Subject: Hand-operated KF25 angle valve

Hello,

We build small pumping stations and leak-test rigs. We need a hand-operated vacuum angle valve to isolate a pump, gauge or chamber, and sometimes to throttle: one port in line with the handle, the other at 90°. We would take about 800 a year and want to pay around 220 euros each.

Both ports must take standard KF25 centring rings and clamps (ISO 2861: 40 mm flange, 3 mm rim, 15° back, recess 26.2 x 2.5 mm), with a bore of at least 20 mm. Our fitters work the clamps by hand, so keep the first 30 mm behind each port face free of anything wider than the port. The valve may be 65 mm across, square to the plane of the ports, and 170 mm from the in-line port's face to the top of the shaft when open. It hangs on light pipework, so 1.1 kg at most. We fit our own knob, with a 6.35 mm bore 12 mm deep and one set screw. Leave room for a 70 x 25 mm label.

It sees air, nitrogen and argon, from 1e-8 mbar to 1.2 bar absolute, in any position, and is baked at 150 °C. Leakage must stay below 1e-8 mbar l/s, through the valve and to the room. Nothing greasy may face the vacuum.

It should open in ten turns or fewer with 1 bar of air on either port, close with no more than 0.8 N m, and stay where it is set. Some people will put 1.5 N m on the knob at either end. We expect 5,000 operations between seal changes, and those must be possible with the ports still clamped in the line.

You have turning, milling, sheet work, presses and welding in house, and suppliers for castings, forgings, mouldings, thin-metal work, springs and finishing. Use whatever suits.

Regards,
Purchasing, pumping stations

# The design

## What the brief fixes

The hard cases are a heavy hand at each end of travel, air on either port, and a clean vacuum side. I take 1.5 N m at the knob as the design load. The 30 mm for fingers sets the port legs, the ten turns set the stroke, and the 170 mm height decides how the moving seal is made.

## Keeping the room out while something moves

| Choice | Taken | Rejected, and why |
|---|---|---|
| Moving seal | Edge-welded bellows | A sliding O-ring carries air and grease in at each stroke. A formed bellows strokes about a quarter of its length: 18 / 0.25 = 72 mm, against 37.2 here, which makes the open valve about 184 mm high |
| Body | Turned cup, stock tubes and flanges, welded | A block of 90 x 57 x 97 mm weighs 3.9 kg before cutting. A casting needs tooling at 800 a year and risks porosity |
| Cover | Six screws | A ring clamp round the 57 mm cover has only 4 mm a side within 65 |
| Stem to poppet | Plain bronze faces | A ball bearing costs more and gains little on a hand-turned stem |

The price aim decides the body and the stem joint.

## Legs, bore and stroke

One-inch tube, 25.4 x 1.65, gives a 22.1 bore. Each face stands 61.5 from where the axes cross. At the side port the nearest wide feature is the cover with its screws, 33 mm behind the face; a 50 mm leg would leave only 21.5. Both tubes are 37.2 long, so one part serves for both.

A lift of 5.5 already gives the seat the bore's area (22.1 / 4). But the side bore starts 4 mm above the seat, so that lift would open only about 1.5 mm of it. Full clearance takes 26 mm, or over 12 turns. I choose 8.5 turns of 7/16-12 Acme: 8.5 x 2.117 = 18 mm, with 14 mm of the side bore clear.

A two-start thread would be quicker, but its lead angle of about 7.6° comes close to the friction angle. The single start has 3.8°, against a friction angle of 8.8° at 0.15, and so holds its setting at rest.

## Air on either port

The bellows is 33 x 22, so its effective diameter is about 27.5 and its area 594 mm². The seat O-ring seals at 26.9, or 569 mm². The two are nearly equal, so air under the poppet is balanced by the room air inside the bellows. With vacuum under it, the room air pushes it down with 594 x 0.1 = 60 N, and that is the most on either port. With the bellows' own spring, estimated at 1.4 N/mm, the stem lifts about 80 N at full opening.

## Seat and closing force

The poppet carries a 23.39 x 3.53 FKM O-ring in a dovetail 2.75 deep. The squeeze is (3.53 - 2.75) / 3.53 = 22%, and then metal meets metal. The dovetail keeps the ring in place as the poppet lifts.

I allow 420 N to close, about 5 N per mm of ring. With friction of 0.15, the torque is 420 x (5.03 x tan 12.7° + 0.15 x 2.13) = about 610 N mm. A 1.5 N m hand therefore gives about 1,030 N.

## A turning stem and a bellows that must not twist

The stem turns and rises. Its tip presses a bronze pad in the poppet's post: 1,030 / 32 mm² = 32 MPa. Its collar lifts a bronze swivel nut screwed into the same post. The post is a 16 mm hexagon sliding in a bronze bush inside the bellows, so the guide adds no height and friction can turn the bellows by only about a degree.

At full lift the swivel nut's head meets the drive nut. The hand's force, about 740 N with the collar's friction, stays between stem and bronze and spares the poppet and bellows. The collar face carries 740 / 25 mm² = 30 MPa.

All grease is inside the bellows or above it, on the room side. A groove along the drive nut lets the bellows breathe.

## Seals changed in the line

Cover, bellows, poppet and stem form one insert. The 35 mm poppet passes the 38.6 bore, so six screws free both seals and the moving parts while the ports stay clamped. The cover's O-ring, 37.82 x 1.78, sits in a 1.35 deep gland (24% squeeze). A notch in the cover's rim leads test helium to it.

## Pieces and how they are made

| Piece | Material | Process and what it asks |
|---|---|---|
| Body | 304 | Turned, side port milled; seat skimmed after the tubes are welded |
| Top flange | 304 | Turned, drilled, tapped; blind holes outside the seal |
| Two tubes | 304 | Stock tube, cut and faced |
| Two port flanges | 304 | Turned; sockets locate the tubes |
| Bonnet (the cover) | 304 | Turned, threaded, milled; weld lip clear of the seal face |
| Poppet | 304 | Turned and tapped; hexagon and dovetail milled, with a drop hole for the cutter |
| Stem | 303 | Turned, thread single-pointed, flat milled |
| Drive nut, swivel nut | Bronze CuSn12 | Turned; thread reliefs |
| Guide bush | Bronze CuSn12 | Turned, hexagon broached |
| Thrust pad | Phosphor bronze | Laser cut from 2 mm sheet, tumbled |
| Bellows | 17-4PH | Stamped foil rings, edge welded |
| Label | PET | Cut from 0.15 film |

Six No. 10-32 x 5/8 A2 cap screws and both FKM O-rings are bought. FKM stands the 150 °C bake; nitrile would harden.

## Order of assembly

1. Weld the tubes into the body from inside and skim the seat. Weld on the top flange and port flanges, then clean.
2. Press the bush into the bonnet. Weld the bellows to the poppet, then to the bonnet with the post already in its guide, so that no twist is welded in.
3. Grease and drop in pad and stem. Tighten the swivel nut to 2 N m with the poppet held, then the drive nut to 12 N m.
4. Fit both O-rings. Lower the insert with the poppet drawn back and tighten the screws.
5. Helium test shut and open, then apply the label.

## Check against the brief

| Target | Verdict |
|---|---|
| KF25 ports | Met: rim, back, recess and the standard's 28 hub. An inch socket hub of 30.5 would be 2.5 mm over. At 28, (28 - 25.6) / 2 = 1.2 mm of wall is left round the tube's socket. The clamps are still to be tried in use |
| Bore 20 mm | Met at the ports, 22.1. Not settled inside the valve, where 14 mm of the side bore's height is clear |
| 30 mm behind each face | Met, 33 at the worst place |
| 65 mm across; 170 mm high open | Met, 57 and 148.8 |
| 1.1 kg | Met, about 950 g summed over the pieces |
| Knob; label | Met: shank 6.35 x 12.7 with a flat; label 77 x 31.5 |
| Ten turns | Met, 8.6 with the end float |
| Opens with 1 bar on either port | 60 N to lift off the seat; to be tested |
| Closes with 0.8 N m | 0.6 estimated; to be tested |
| Any position | Met, the stem both pushes and pulls the poppet |
| Stays where set | Lead angle 3.8°; to be tested under vibration |
| Throttling | 2.1 mm of lift a turn, with 0.3 of end float; how finely it meters is to be tested |
| 1.5 N m at either end | Bronze faces at 30 to 32 MPa; to be tested |
| 1.2 bar absolute | Met: 0.2 bar over the room lifts the cover with 1,439 x 0.02 = 29 N, on six screws |
| 1e-8 mbar, leakage, 150 °C bake | To be tested |
| No grease towards the vacuum | Met |
| 5,000 operations | To be tested, above all the bellows |
| Seals changed in the line | Met |
| 220 euros | Not costed. Served by stock tube, shared port pieces, turned parts and plain bronze bearings |

Weak spots still open:
- The open poppet still covers the top 8 mm of the side bore. To clear 20 mm it must lift 4 + 20 = 24 mm, which takes a coarser thread and a longer bellows, post and guide bush. The buyer has to say whether the 20 mm applies inside the valve too.
- The long legs cost conductance. A plain 22.1 tube as long as both legs passes about 12.1 x 2.21³ / (12.3 + 2.9) = 8.6 l/s in molecular flow, before the poppet's loss. That loss has to be worked out, and the buyer has to say what conductance the pumps need.
- The post has only 5 mm in its guide when shut. Its tilt and wear have to be worked out before release; a taller bonnet with a longer post and bush would give more.
- A cracked bellows means a new insert, so its maker has to work out the fatigue life at 18 mm of stroke.

design.py (build123d, millimetres) builds the pieces and their assembly, and ends with product, the parts list, where each made piece names the folder of its shop programs. Its other words: bodies: what moves as one, the first standing still; joins: how the copies of a body hold; joints: a tree, each at 0 in the pose drawn; holds_by: the pair that keeps a setting, or hand, or load; stops: copies that meet at the end of a range; loops: pins that close a linkage; springs: their two ends; order: each copy with the way it comes from, and how far; show: about six seconds of the product at work; stands: false if it is held, hung or bolted down; mounted: what a wall, door or bench holds; yearly: how many are made in a year; spec: the ratings, loads, sizes and flows of such a product; turn: leaves its place by turning; lead: screwed in along its way.

FILE: design.py
"""KF25 manual right-angle vacuum valve, bellows sealed."""
from math import cos, radians, tan

from build123d import *


EDGE = 0.3  # broken edges

# Ports: KF25 (ISO 2861) socket-weld flanges on 1 inch tube
KF_D, KF_RIM, KF_TAPER = 40, 3, 15
KF_RECESS_D, KF_RECESS = 26.2, 2.5  # for the centring ring
KF_HUB_D, KF_LENGTH = 28, 12.7  # the standard's hub, with 1.2 of wall round the tube's socket
KF_TUBE_STOP = 4  # the tube's end behind the face
KF_BACK = KF_RIM + (KF_D - KF_HUB_D) / 2 * tan(radians(KF_TAPER))
TUBE_D, BORE_D, SOCKET_D = 25.4, 22.1, 25.6  # bore and socket
LEG = 61.5

# Body, from the tip of its 45 degree cone; all its weld seams are plain circles on straight bores
BODY_Z, BODY_D, BODY_H, CONE_TIP_D = 35, 49, 49, 26.2
CONE_H = (BODY_D - CONE_TIP_D) / 2
CHAMBER_D, CHAMBER_CORNER, SEAT_H = 38.6, 0.5, 11.5
NECK_D, NECK_H, NECK_PLAY = 42, 2.5, 0.2  # the wall runs up into the top flange
SIDE_STOP = CHAMBER_D / 2 + 1  # floor of the side tube's socket, from the axis
TUBE_L = LEG - KF_TUBE_STOP - SIDE_STOP
BODY_SOCKET = KF_TUBE_STOP + TUBE_L - BODY_Z

# Top flange and bonnet, each from its lower face
TOP_D, FLANGE_H, BONNET_H, RIM_EDGE = 57, 12.7, 10.8, 0.4
FLANGE_Z = BODY_Z + BODY_H
BONNET_Z = FLANGE_Z + FLANGE_H
SPIGOT_H, SPIGOT_LEAD, LEAD_ANGLE = 4, 1.5, 20
SPIGOT_D = CHAMBER_D - 0.3  # the play outlasts the pull of the weld
SPIGOT_TIP_D = SPIGOT_D - 2 * SPIGOT_LEAD * tan(radians(LEAD_ANGLE))
GLAND_D, GLAND_H = 42.8, 1.35
BONNET_RING = 37.82, 1.78  # AS568-029, stretched on the spigot
NOTCH_W, NOTCH_H = 3.2, 6  # leads test helium to the O-ring
NOTCH_END = 21.1  # radius at which it ends

# Bonnet screws: No. 10-32 UNF x 5/8 inch socket caps
SCREWS, BOLT_CIRCLE = 6, 49.2
SCREW_D, SCREW_PITCH, SCREW_L = 4.83, 0.794, 15.88  # length
HEAD_D, HEAD_H, HEAD_ROUND, HEAD_KEY = 7.9, 4.8, 0.6, 3.97  # socket
KNURLS, KNURL_W, KNURL_DEPTH, KNURL_H = 26, 0.7, 0.13, 3.8
CLEAR_D, CORE_D, TAP_DEPTH, CORE_DEPTH, CARBIDE_POINT = 5.1, 4.05, 8, 10.4, 140
CORE_POINT = CORE_D / 2 / tan(radians(CARBIDE_POINT / 2))
SCREW_PLACES = [(p.position.X, p.position.Y) for p in PolarLocations(BOLT_CIRCLE / 2, SCREWS)]

# Stem and nut: 7/16-12 Acme, right hand
ACME_D, PITCH, ACME_ANGLE = 11.11, 25.4 / 12, 29
ACME_CLEAR, ACME_TIP = 0.125, 0.8  # clearance and width at the roots
ACME_ROOT_D = ACME_D - PITCH - 2 * ACME_CLEAR
NUT_BORE_D, NUT_ROOT_D = 9, ACME_D + 2 * ACME_CLEAR
TURNS = 8.5
STROKE = TURNS * PITCH
NUT_AF, NUT_H, NUT_TURNED = 19.05, 5, 240
NUT_Z = BONNET_Z + BONNET_H
NUT_CORNER_D = NUT_AF / cos(radians(30))
NUT_CROWN = (NUT_CORNER_D - NUT_AF) / 2 * tan(radians(30))
MOUNT_D, MOUNT_PITCH, MOUNT_L, MOUNT_CORE_D = 17, 1, 9.5, 16  # M17 x 1 in the bonnet; stem and swivel come out through it
NUT_RELIEF_D, NUT_RELIEF, NUT_MOUTH = 15.6, 1.5, 1.25
VENT_W, VENT_FLOOR, VENT_TOP = 2.5, 7.3, 0.8  # a groove along the nut and out under its head lets the bellows breathe
SHANK_D, SHANK_L, STEM_TOP_Z = 6.35, 12.7, 130.5  # seat of a 1/4 inch set-screw knob
CENTRE_DEPTH, CENTRE_ANGLE = 2, 60  # centre hole in its end
FLAT_DEPTH, FLAT_L, FLAT_RUNOUT, FLAT_TURNED = 0.8, 12.5, 3.5, 135

# Poppet, from its face; bellows between two weld lips
SEAT_Z = BODY_Z + SEAT_H
POPPET_D, POPPET_H = 35, 5
POPPET_RING = 23.39, 3.53  # AS568-213
DOVETAIL_R = sum(POPPET_RING) / 2
DOVETAIL_MOUTH, DOVETAIL_FLOOR, DOVETAIL_H, DOVETAIL_ANGLE, DOVETAIL_EDGE = 3.15, 6, 2.75, 60, 0.15
DROP_D = 6.2  # lets the dovetail cutter in, vents both undercuts and takes a pick for the O-ring
BELLOWS_D, BELLOWS_BORE = 33, 22
LIP_H, LIP_NECK_D, LIP_NECK_H = 0.8, 30.6, 1.2
POPPET_LIP = POPPET_H + LIP_NECK_H + LIP_H
BONNET_LIP = SPIGOT_H + LIP_NECK_H + LIP_H
BELLOWS_Z = SEAT_Z + POPPET_LIP
BELLOWS_L = BONNET_Z - BONNET_LIP - BELLOWS_Z

# Guide: the poppet's hexagon post slides in a bronze bush, so the stem can't wind up the bellows
POST_AF, POST_D, POST_FOOT = 16, 17.6, 0.5  # air passes along its turned-off corners
GUIDE_AF, GUIDE_L = POST_AF + 0.15, 25  # pressing takes a third of the play
GUIDE_SEAT_D, GUIDE_SEAT_H, GUIDE_PRESS = 20.6, 0.8, 0.05  # the seat's floor lies above the bonnet's seal face
GUIDE_D = GUIDE_SEAT_D + GUIDE_PRESS
GUIDE_Z = BONNET_Z + GUIDE_SEAT_H - GUIDE_L

# Swivel: the stem's tip pushes on a bronze pad, and its collar pulls on a bronze nut that is screwed into the post
SWIVEL_D, SWIVEL_PITCH, SWIVEL_L, SWIVEL_TAP = 14, 0.75, 6, 8.5  # M14 x 0.75
SWIVEL_CORE_D, SWIVEL_RELIEF_D, SWIVEL_RELIEF = SWIVEL_D - SWIVEL_PITCH, 13, 1.2
SWIVEL_BORE, SWIVEL_EDGE = 11.2, 0.2  # passes over the Acme thread and runs on the stem's journal
SWIVEL_HEAD_D, SWIVEL_HEAD_H, KEY_SLOT_W, KEY_SLOT_H = 15.6, 2.5, 3, 1.5  # slotted for a tubular key
COLLAR_D, COLLAR_H, TIP_D, TIP_H, END_FLOAT = 12.9, 2.5, 7, 1, 0.3
PAD_D, PAD_H = 12.8, 2
JOURNAL_L, RUNOUT_D, RUNOUT_L = 8, 8.5, 4
SWIVEL_Z = NUT_Z - MOUNT_L - STROKE - SWIVEL_HEAD_H  # its head meets the drive nut at full lift
COLLAR_TOP = TIP_H + COLLAR_H
STEM_Z = SWIVEL_Z - SWIVEL_L - END_FLOAT - COLLAR_TOP
PAD_Z = STEM_Z - PAD_H
POST_TOP, SOCKET_FLOOR = SWIVEL_Z - SEAT_Z, PAD_Z - SEAT_Z
STEM_L = STEM_TOP_Z - STEM_Z
JOURNAL_TOP = COLLAR_TOP + JOURNAL_L
THREAD_FROM, THREAD_TO = JOURNAL_TOP + RUNOUT_L, STEM_L - SHANK_L
THREAD_PHASE = (NUT_Z - STEM_Z + PITCH * (180 + FLAT_TURNED - NUT_TURNED) / 360) % PITCH  # half a turn from the nut's groove

LABEL_FROM, LABEL_ARC, LABEL_H, LABEL_T, LABEL_Z = 95, 180, 31.5, 0.15, 49

UP = Align.CENTER, Align.CENTER, Align.MIN
DOWN = Align.CENTER, Align.CENTER, Align.MAX


def rims(part, *places):
    """The circular edges about the axis at each (diameter, height)."""
    circles = part.edges().filter_by(GeomType.CIRCLE)
    return [e for e in circles for d, z in places if abs(e.radius - d / 2) < 0.01 and (e.arc_center - Vector(0, 0, z)).length < 0.01]


def acme_turn(root_d, open_d):
    """One turn of the thread's groove, which starts on +x at z = 0."""
    wide = ACME_TIP + abs(open_d - root_d) * tan(radians(ACME_ANGLE / 2))
    with BuildPart() as turn:
        with BuildLine() as path:
            Helix(PITCH, PITCH, root_d / 2)
        with BuildSketch(Plane.XZ):
            Polygon((root_d / 2, -ACME_TIP / 2), (open_d / 2, -wide / 2), (open_d / 2, wide / 2), (root_d / 2, ACME_TIP / 2), align=None)
        sweep(path=path.line, is_frenet=True)
    return turn.part


def make_body():
    with BuildPart() as body:
        Cylinder(BODY_D / 2, BODY_H, align=UP)
        Cylinder(NECK_D / 2, BODY_H + NECK_H, align=UP)
        with BuildSketch(Plane.XZ):
            Polygon((CONE_TIP_D / 2, 0), (BODY_D / 2, 0), (BODY_D / 2, CONE_H), align=None)
        revolve(axis=Axis.Z, mode=Mode.SUBTRACT)
        with Locations((0, 0, SEAT_H)):
            Cylinder(CHAMBER_D / 2, BODY_H, align=UP, mode=Mode.SUBTRACT)
        chamfer(rims(body, (CHAMBER_D, SEAT_H)), CHAMBER_CORNER)
        Hole(BORE_D / 2)
        Cylinder(SOCKET_D / 2, BODY_SOCKET, align=UP, mode=Mode.SUBTRACT)
        chamfer(rims(body, (BORE_D, SEAT_H), (NECK_D, BODY_H + NECK_H)), EDGE)
        for d, x in (BORE_D, 0), (SOCKET_D, SIDE_STOP):
            with BuildSketch(Plane.YZ.offset(x)), Locations((0, LEG - BODY_Z)):
                Circle(d / 2)
            extrude(amount=BODY_D, mode=Mode.SUBTRACT)
    return body.part


def make_top_flange():
    with BuildPart() as flange:
        Cylinder(TOP_D / 2, FLANGE_H, align=UP)
        Cylinder((NECK_D + NECK_PLAY) / 2, NECK_H, align=UP, mode=Mode.SUBTRACT)
        with Locations((0, 0, FLANGE_H)):
            CounterBoreHole(CHAMBER_D / 2, GLAND_D / 2, GLAND_H)
        chamfer(rims(flange, (TOP_D, 0), (TOP_D, FLANGE_H), (NECK_D + NECK_PLAY, 0)), RIM_EDGE)
        with Locations((0, 0, FLANGE_H)), PolarLocations(BOLT_CIRCLE / 2, SCREWS):
            Cylinder(SCREW_D / 2, TAP_DEPTH, align=DOWN, mode=Mode.SUBTRACT)
            Cylinder(CORE_D / 2, CORE_DEPTH, align=DOWN, mode=Mode.SUBTRACT)
            with Locations((0, 0, -CORE_DEPTH)):
                Cone(0, CORE_D / 2, CORE_POINT, align=DOWN, mode=Mode.SUBTRACT)
    return flange.part


def make_tube():
    with BuildPart() as tube:
        Cylinder(TUBE_D / 2, TUBE_L, align=UP)
        Hole(BORE_D / 2)
    return tube.part


def make_port_flange():
    with BuildPart() as flange:
        with BuildSketch(Plane.XZ):
            Polygon((0, 0), (KF_D / 2, 0), (KF_D / 2, KF_RIM), (KF_HUB_D / 2, KF_BACK), (KF_HUB_D / 2, KF_LENGTH), (0, KF_LENGTH), align=None)
        revolve(axis=Axis.Z)
        with Locations((0, 0, KF_LENGTH)):
            CounterBoreHole(BORE_D / 2, SOCKET_D / 2, KF_LENGTH - KF_TUBE_STOP)
        Cylinder(KF_RECESS_D / 2, KF_RECESS, align=UP, mode=Mode.SUBTRACT)
        chamfer(rims(flange, (KF_D, 0), (KF_HUB_D, KF_LENGTH), (SOCKET_D, KF_LENGTH)), EDGE)
    return flange.part


def make_bonnet():
    with BuildPart() as bonnet:
        Cylinder(TOP_D / 2, BONNET_H, align=UP)
        Cylinder(SPIGOT_D / 2, SPIGOT_H - SPIGOT_LEAD, align=DOWN)
        with Locations((0, 0, -SPIGOT_H)):
            Cone(SPIGOT_TIP_D / 2, SPIGOT_D / 2, SPIGOT_LEAD, align=UP)
        Cylinder(LIP_NECK_D / 2, BONNET_LIP, align=DOWN)
        with Locations((0, 0, -BONNET_LIP)):
            Cylinder(BELLOWS_D / 2, LIP_H, align=UP)
            Cylinder(GUIDE_SEAT_D / 2, BONNET_LIP + GUIDE_SEAT_H, align=UP, mode=Mode.SUBTRACT)
        chamfer(rims(bonnet, (TOP_D, 0), (TOP_D, BONNET_H), (GUIDE_SEAT_D, -BONNET_LIP)), RIM_EDGE)
        with Locations((0, 0, BONNET_H)):
            Hole(MOUNT_D / 2)
            with PolarLocations(BOLT_CIRCLE / 2, SCREWS):
                Hole(CLEAR_D / 2)
        with BuildSketch(), Locations((0, -TOP_D / 2)):
            SlotOverall(TOP_D - 2 * NOTCH_END, NOTCH_W, rotation=90)
        extrude(amount=NOTCH_H, mode=Mode.SUBTRACT)
    return bonnet.part


def make_guide_bush():
    with BuildPart() as bush:
        Cylinder(GUIDE_D / 2, GUIDE_L, align=UP)
        chamfer(rims(bush, (GUIDE_D, 0), (GUIDE_D, GUIDE_L)), RIM_EDGE)
        with BuildSketch():
            RegularPolygon(GUIDE_AF / 2, 6, major_radius=False)
        extrude(amount=GUIDE_L, mode=Mode.SUBTRACT)
    return bush.part


def make_drive_nut():
    groove = acme_turn(NUT_ROOT_D, NUT_BORE_D - EDGE)
    with BuildPart() as nut:
        with BuildSketch(Plane.XZ):
            Polygon((0, 0), (NUT_CORNER_D / 2, 0), (NUT_CORNER_D / 2, NUT_H - NUT_CROWN), (NUT_AF / 2, NUT_H), (0, NUT_H), align=None)
        revolve(axis=Axis.Z)
        with BuildSketch():
            RegularPolygon(NUT_AF / 2, 6, major_radius=False)
        extrude(amount=NUT_H, mode=Mode.INTERSECT)
        Cylinder(NUT_RELIEF_D / 2, NUT_RELIEF, align=DOWN)
        with Locations((0, 0, -MOUNT_L)):
            Cylinder(MOUNT_D / 2, MOUNT_L - NUT_RELIEF, align=UP)
        chamfer(rims(nut, (MOUNT_D, -MOUNT_L)), (MOUNT_D - NUT_RELIEF_D) / 2)
        Hole(NUT_BORE_D / 2)
        chamfer(rims(nut, (NUT_BORE_D, -MOUNT_L), (NUT_BORE_D, NUT_H)), NUT_MOUTH)
        with BuildSketch(Plane.XZ.offset(-VENT_FLOOR)), Locations((0, -MOUNT_L)):
            SlotOverall(2 * (MOUNT_L + VENT_TOP), VENT_W, rotation=90)
        extrude(amount=-NUT_AF, mode=Mode.SUBTRACT)
        for k in range(-int(MOUNT_L / PITCH) - 2, int(NUT_H / PITCH) + 1):
            add(Pos(Z=k * PITCH) * groove, mode=Mode.SUBTRACT)
    return nut.part


def make_stem():
    groove = acme_turn(ACME_ROOT_D, ACME_D + EDGE)
    with BuildPart() as stem:
        Cylinder(TIP_D / 2, TIP_H, align=UP)
        with Locations((0, 0, COLLAR_TOP)):
            Cylinder(COLLAR_D / 2, COLLAR_H, align=DOWN)
            Cylinder(ACME_D / 2, JOURNAL_L, align=UP)
        with Locations((0, 0, THREAD_FROM)):
            Cylinder(RUNOUT_D / 2, RUNOUT_L, align=DOWN)
            Cylinder(ACME_D / 2, THREAD_TO - THREAD_FROM, align=UP)
        with Locations((0, 0, THREAD_TO)):
            Cylinder(SHANK_D / 2, SHANK_L, align=UP)
        chamfer(rims(stem, (TIP_D, 0), (COLLAR_D, TIP_H), (SHANK_D, STEM_L)), EDGE)
        chamfer(rims(stem, (ACME_D, THREAD_FROM), (ACME_D, THREAD_TO)), PITCH / 2)
        with Locations((0, 0, STEM_L)):
            Cone(0, CENTRE_DEPTH * tan(radians(CENTRE_ANGLE / 2)), CENTRE_DEPTH, align=DOWN, mode=Mode.SUBTRACT)
        with BuildSketch(Plane.XZ), Locations((SHANK_D / 2 - FLAT_DEPTH, STEM_L - FLAT_L)):
            RectangleRounded(2 * FLAT_L, 2 * FLAT_L, FLAT_RUNOUT, align=Align.MIN)
        extrude(amount=SHANK_D / 2, both=True, mode=Mode.SUBTRACT)
        for k in range(int(THREAD_FROM / PITCH) - 1, int(THREAD_TO / PITCH) + 1):
            add(Pos(Z=THREAD_PHASE + k * PITCH) * groove, mode=Mode.SUBTRACT)
    return stem.part


def make_swivel_nut():
    with BuildPart() as nut:
        Cylinder(SWIVEL_HEAD_D / 2, SWIVEL_HEAD_H, align=UP)
        Cylinder(SWIVEL_RELIEF_D / 2, SWIVEL_RELIEF, align=DOWN)
        with Locations((0, 0, -SWIVEL_L)):
            Cylinder(SWIVEL_D / 2, SWIVEL_L - SWIVEL_RELIEF, align=UP)
        chamfer(rims(nut, (SWIVEL_D, -SWIVEL_L)), (SWIVEL_D - SWIVEL_RELIEF_D) / 2)
        Hole(SWIVEL_BORE / 2)
        chamfer(rims(nut, (SWIVEL_BORE, -SWIVEL_L), (SWIVEL_HEAD_D, SWIVEL_HEAD_H)), SWIVEL_EDGE)
        with Locations((0, 0, SWIVEL_HEAD_H)):
            Box(SWIVEL_HEAD_D, KEY_SLOT_W, KEY_SLOT_H, align=DOWN, mode=Mode.SUBTRACT)
    return nut.part


def make_thrust_pad():
    with BuildPart() as pad:
        Cylinder(PAD_D / 2, PAD_H, align=UP)
    return pad.part


def make_poppet():
    with BuildPart() as poppet:
        Cylinder(POPPET_D / 2, POPPET_H, align=UP)
        Cylinder(LIP_NECK_D / 2, POPPET_LIP, align=UP)
        with Locations((0, 0, POPPET_LIP)):
            Cylinder(BELLOWS_D / 2, LIP_H, align=DOWN)
        Cylinder(POST_D / 2, POST_TOP, align=UP)
        chamfer(rims(poppet, (POPPET_D, 0), (POPPET_D, POPPET_H), (POST_D, POST_TOP)), EDGE)
        with BuildSketch(Plane.XY.offset(POPPET_LIP + POST_FOOT)):
            Circle(POST_D)
            RegularPolygon(POST_AF / 2, 6, major_radius=False, mode=Mode.SUBTRACT)
        extrude(amount=POST_TOP, mode=Mode.SUBTRACT)
        with Locations((0, 0, POST_TOP)):
            Hole(SWIVEL_CORE_D / 2, POST_TOP - SOCKET_FLOOR)
            Hole(SWIVEL_D / 2, SWIVEL_TAP)
        with BuildSketch(Plane.XZ), Locations((DOVETAIL_R, 0)):
            Trapezoid(DOVETAIL_FLOOR, DOVETAIL_H, DOVETAIL_ANGLE, rotation=180, align=(Align.CENTER, Align.MAX))
            Rectangle(DOVETAIL_MOUTH, DOVETAIL_H, align=(Align.CENTER, Align.MIN))
        revolve(axis=Axis.Z, mode=Mode.SUBTRACT)
        chamfer(rims(poppet, (2 * DOVETAIL_R - DOVETAIL_MOUTH, 0), (2 * DOVETAIL_R + DOVETAIL_MOUTH, 0)), DOVETAIL_EDGE)
        with Locations((0, DOVETAIL_R)):
            Cylinder(DROP_D / 2, DOVETAIL_H, align=UP, mode=Mode.SUBTRACT)
    return poppet.part


def make_bellows():
    with BuildPart() as bellows:  # the envelope of its welded diaphragms
        Cylinder(BELLOWS_D / 2, BELLOWS_L, align=UP)
        Hole(BELLOWS_BORE / 2)
    return bellows.part


def make_label():
    with BuildPart() as label:
        with BuildSketch(Plane.XZ), Locations((BODY_D / 2, 0)):
            Rectangle(LABEL_T, LABEL_H, align=Align.MIN)
        revolve(axis=Axis.Z, revolution_arc=LABEL_ARC)
    return label.part


def make_cap_screw():
    with BuildPart() as screw:
        Cylinder(HEAD_D / 2, HEAD_H, align=UP)
        Cylinder(SCREW_D / 2, SCREW_L, align=DOWN)
        chamfer(rims(screw, (HEAD_D, 0), (SCREW_D, -SCREW_L)), RIM_EDGE)
        fillet(rims(screw, (HEAD_D, HEAD_H)), HEAD_ROUND)
        with BuildSketch(Plane.XY.offset(HEAD_H)):
            RegularPolygon(HEAD_KEY / 2, 6, major_radius=False)
        extrude(amount=-HEAD_H / 2, mode=Mode.SUBTRACT)
        with BuildSketch(), PolarLocations(HEAD_D / 2, KNURLS):
            Polygon((0, -KNURL_W / 2), (0, KNURL_W / 2), (-KNURL_DEPTH, 0), align=None)
        extrude(amount=KNURL_H, mode=Mode.SUBTRACT)
    return screw.part


def make_o_ring(bore, cord):
    with BuildPart() as ring:  # before it is squeezed
        Torus((bore + cord) / 2, cord / 2)
    return ring.part


if __name__ == "__main__":
    tube, port_flange, cap_screw = make_tube(), make_port_flange(), make_cap_screw()
    assembly = Compound(children=[
        Pos(Z=BODY_Z) * make_body(),  # Body-1
        Pos(Z=FLANGE_Z) * make_top_flange(),  # Top flange-1
        Pos(Z=KF_TUBE_STOP) * tube,  # Bottom tube-1
        Location((SIDE_STOP, 0, LEG), (0, 90, 0)) * tube,  # Side tube-1
        Location() * port_flange,  # Port flange-1
        Location((LEG, 0, LEG), (0, -90, 0)) * port_flange,  # Port flange-2
        Pos(Z=BONNET_Z) * make_bonnet(),  # Bonnet-1
        Pos(Z=BONNET_Z - GLAND_H / 2) * make_o_ring(*BONNET_RING),  # Bonnet O-ring-1
        *[Pos(Z=NUT_Z) * place * cap_screw for place in PolarLocations(BOLT_CIRCLE / 2, SCREWS)],  # Cap screw
        Location((0, 0, NUT_Z), (0, 0, NUT_TURNED)) * make_drive_nut(),  # Drive nut-1
        Location((0, 0, STEM_Z), (0, 0, FLAT_TURNED)) * make_stem(),  # Stem-1
        Pos(Z=SEAT_Z) * make_poppet(),  # Poppet-1
        Pos(Z=SEAT_Z + DOVETAIL_H / 2) * make_o_ring(*POPPET_RING),  # Poppet O-ring-1
        Pos(Z=BELLOWS_Z) * make_bellows(),  # Bellows-1
        Pos(Z=GUIDE_Z) * make_guide_bush(),  # Guide bush-1
        Pos(Z=PAD_Z) * make_thrust_pad(),  # Thrust pad-1
        Pos(Z=SWIVEL_Z) * make_swivel_nut(),  # Swivel nut-1
        Location((0, 0, LABEL_Z), (0, 0, LABEL_FROM)) * make_label(),  # Label-1
    ])

STAINLESS = {"material": "stainless steel 304", "finish": "stainless steel"}
BRONZE = {"material": "bronze CuSn12", "finish": "bronze"}
FKM = {"material": "rubber FKM", "finish": "black rubber"}
AXIS = {"at": [0, 0, NUT_Z], "axis": [0, 0, 1]}
ABOVE, BELOW, SIDE = [0, 0, 1], [0, 0, -1], [1, 0, 0]
OPEN = 360 * TURNS
CAP_SCREWS = [f"Cap screw-{k + 1}" for k in range(SCREWS)]
WETTED = ["Body-1", "Top flange-1", "Bottom tube-1", "Side tube-1", "Port flange-1", "Port flange-2",
          "Bonnet-1", "Bellows-1", "Poppet-1", "Bonnet O-ring-1", "Poppet O-ring-1"]

product = {
    "name": "KF25 manual vacuum angle valve",
    "yearly": 800,
    "pieces": {
        "Body": {"folder": "body", **STAINLESS},
        "Top flange": {"folder": "top_flange", **STAINLESS},
        "Bottom tube": {"folder": "tube", **STAINLESS},
        "Side tube": {"folder": "tube", **STAINLESS},
        "Port flange": {"folder": "port_flange", **STAINLESS},
        "Bonnet": {"folder": "bonnet", **STAINLESS,
                   "threads": [{"male": False, "d": MOUNT_D, "pitch": MOUNT_PITCH, "from": [0, 0, BONNET_H], "to": [0, 0, GUIDE_SEAT_H]}]},
        "Drive nut": {"folder": "drive_nut", **BRONZE,
                      "threads": [{"male": True, "d": MOUNT_D, "pitch": MOUNT_PITCH, "from": [0, 0, -NUT_RELIEF], "to": [0, 0, -MOUNT_L]}]},
        "Stem": {"folder": "stem", "material": "stainless steel 303", "finish": "stainless steel"},
        "Poppet": {"folder": "poppet", **STAINLESS,
                   "threads": [{"male": False, "d": SWIVEL_D, "pitch": SWIVEL_PITCH, "from": [0, 0, POST_TOP], "to": [0, 0, POST_TOP - SWIVEL_TAP]}]},
        "Swivel nut": {"folder": "swivel_nut", **BRONZE,
                       "threads": [{"male": True, "d": SWIVEL_D, "pitch": SWIVEL_PITCH, "from": [0, 0, -SWIVEL_RELIEF], "to": [0, 0, -SWIVEL_L]}]},
        "Thrust pad": {"folder": "thrust_pad", "material": "phosphor bronze", "finish": "bronze"},
        "Guide bush": {"folder": "guide_bush", **BRONZE},
        "Bellows": {"folder": "bellows", "material": "stainless steel 17-4PH", "finish": "stainless steel"},
        "Label": {"folder": "label", "material": "PET", "finish": "black plastic"},
        "Cap screw": {"bought": "socket cap screw 10-32 UNF x 5/8, stainless A2", **STAINLESS,
                      "threads": [{"male": True, "d": SCREW_D, "pitch": SCREW_PITCH, "from": [0, 0, 0], "to": [0, 0, -SCREW_L]}]},
        "Bonnet O-ring": {"bought": "ORING %gx%g" % BONNET_RING, **FKM},
        "Poppet O-ring": {"bought": "ORING %gx%g" % POPPET_RING, **FKM},
    },
    "bodies": {"housing": ["Body-1"], "stem": ["Stem-1"], "poppet": ["Poppet-1", "Poppet O-ring-1", "Thrust pad-1", "Swivel nut-1"]},
    "joins": [
        ["Bottom tube-1", "Body-1", "weld"],  # all TIG under argon, from the vacuum side; the tubes by a bore torch that turns inside them
        ["Side tube-1", "Body-1", "weld"],
        ["Top flange-1", "Body-1", "weld"],  # on the straight bore, in sight from the open top
        ["Port flange-1", "Bottom tube-1", "weld"],
        ["Port flange-2", "Side tube-1", "weld"],
        ["Bellows-1", "Bonnet-1", "weld"],
        ["Guide bush-1", "Bonnet-1", "press"],
        ["Label-1", "Body-1", "glue"],  # self-adhesive
    ],
    "joints": [
        {"name": "turn", "type": "screw", "on": "housing", "moves": "stem", **AXIS, "pitch": PITCH, "range": [0, OPEN], "holds_by": ["Stem-1", "Drive nut-1"]},  # the thread locks itself
        {"name": "lift", "type": "slide", "on": "housing", "moves": "poppet", **AXIS, "range": [0, STROKE]},  # hexagon post in the guide bush
    ],
    "loops": [{"between": ["stem", "poppet"], "at": [0, 0, SWIVEL_Z], "axis": ABOVE}],  # the swivel, without its end float
    "stops": [{"joint": "lift", "at": 0, "between": ["Poppet-1", "Body-1"]},
              {"joint": "lift", "at": STROKE, "between": ["Swivel nut-1", "Drive nut-1"]}],
    "springs": [{"copy": "Bellows-1", "from": ["poppet", [0, 0, BELLOWS_Z]], "to": ["housing", [0, 0, BELLOWS_Z + BELLOWS_L]]}],  # welded at both ends: stretched when shut, compressed when open
    "order": [
        {"put": ["Body-1"]},
        {"put": ["Bottom tube-1"], "from": BELOW, "travel": 10},
        {"put": ["Side tube-1"], "from": SIDE, "travel": 15},  # the seat is finished after these two welds
        {"put": ["Top flange-1"], "from": ABOVE, "travel": 10},
        {"put": ["Port flange-1"], "from": BELOW, "travel": 15},
        {"put": ["Port flange-2"], "from": SIDE, "travel": 15},
        {"group": "insert", "steps": [
            {"put": ["Poppet-1"]},
            {"put": ["Bellows-1"], "from": ABOVE, "travel": 35},
            {"group": "bonnet", "steps": [{"put": ["Bonnet-1"]}, {"put": ["Guide bush-1"], "from": BELOW, "travel": 10}]},
            {"put": ["@bonnet"], "from": ABOVE, "travel": 25},  # welded with the post in its guide, so the bellows has no twist
            {"put": ["Thrust pad-1"], "from": ABOVE, "travel": 50},  # pad, collar, journal, post and Acme thread get PFPE grease, all on the air side
            {"put": ["Stem-1"], "from": ABOVE, "travel": 45},
            {"put": ["Swivel nut-1"], "from": ABOVE, "travel": 65},  # 2 N m by a tubular key, the poppet pushed up and held by its rim in soft jaws
            {"put": ["Drive nut-1"], "from": ABOVE, "travel": 45, "lead": PITCH, "at": [0, 0, NUT_Z]},  # down the stem, then into the bonnet on its own fine thread to 12 N m
            {"put": ["Poppet O-ring-1"], "from": BELOW, "travel": 10},
            {"put": ["Bonnet O-ring-1"], "from": BELOW, "travel": 55},
        ]},
        {"put": ["@insert"], "from": ABOVE, "travel": 60},  # with the poppet drawn back until the screws are tight
        {"put": CAP_SCREWS, "from": ABOVE, "travel": 25},  # with anti-seize paste
        {"put": ["Label-1"], "from": [-1, 0, 0], "travel": 35},
    ],
    "show": [{"move": {"turn": OPEN}, "seconds": 3}, {"move": {"turn": 0}, "seconds": 3}],
    "stands": False, "mounted": ["Port flange-1", "Port flange-2"],  # clamped into the line
    "spec": {
        "mates": [["Port flange-1", "KF25 flange", [0, 0, 0], BELOW], ["Port flange-2", "KF25 flange", [LEG, 0, LEG], SIDE],
                  ["Stem-1", "knob shaft 1/4 inch with flat", [0, 0, STEM_TOP_Z], ABOVE]],
        "vacuum": WETTED, "wetted": WETTED, "meets": ["air", "N2", "Ar"],
        "mbar": 1e-8, "bar": 1.2, "bake_c": 150, "range_c": [0, 150], "grams": 950,
        "flows": [{"of": "air", "bar": 1.2, "in": [0, 0, KF_TUBE_STOP], "out": [LEG - KF_TUBE_STOP, 0, LEG],
                   "open": {"turn": OPEN, "lift": STROKE}, "shut": {"turn": 0, "lift": 0}, "bore": 22}],  # the ports' bore; 14 is clear under the lifted poppet
        "work": [{"drive": "turn", "by": "hand", "out": "lift", "travel": STROKE, "newtons": 420}],
        "loads": [{"joint": "turn", "newton_metres": 1.5}, {"in": "Body-1", "bar": 1.2}],
    },
}
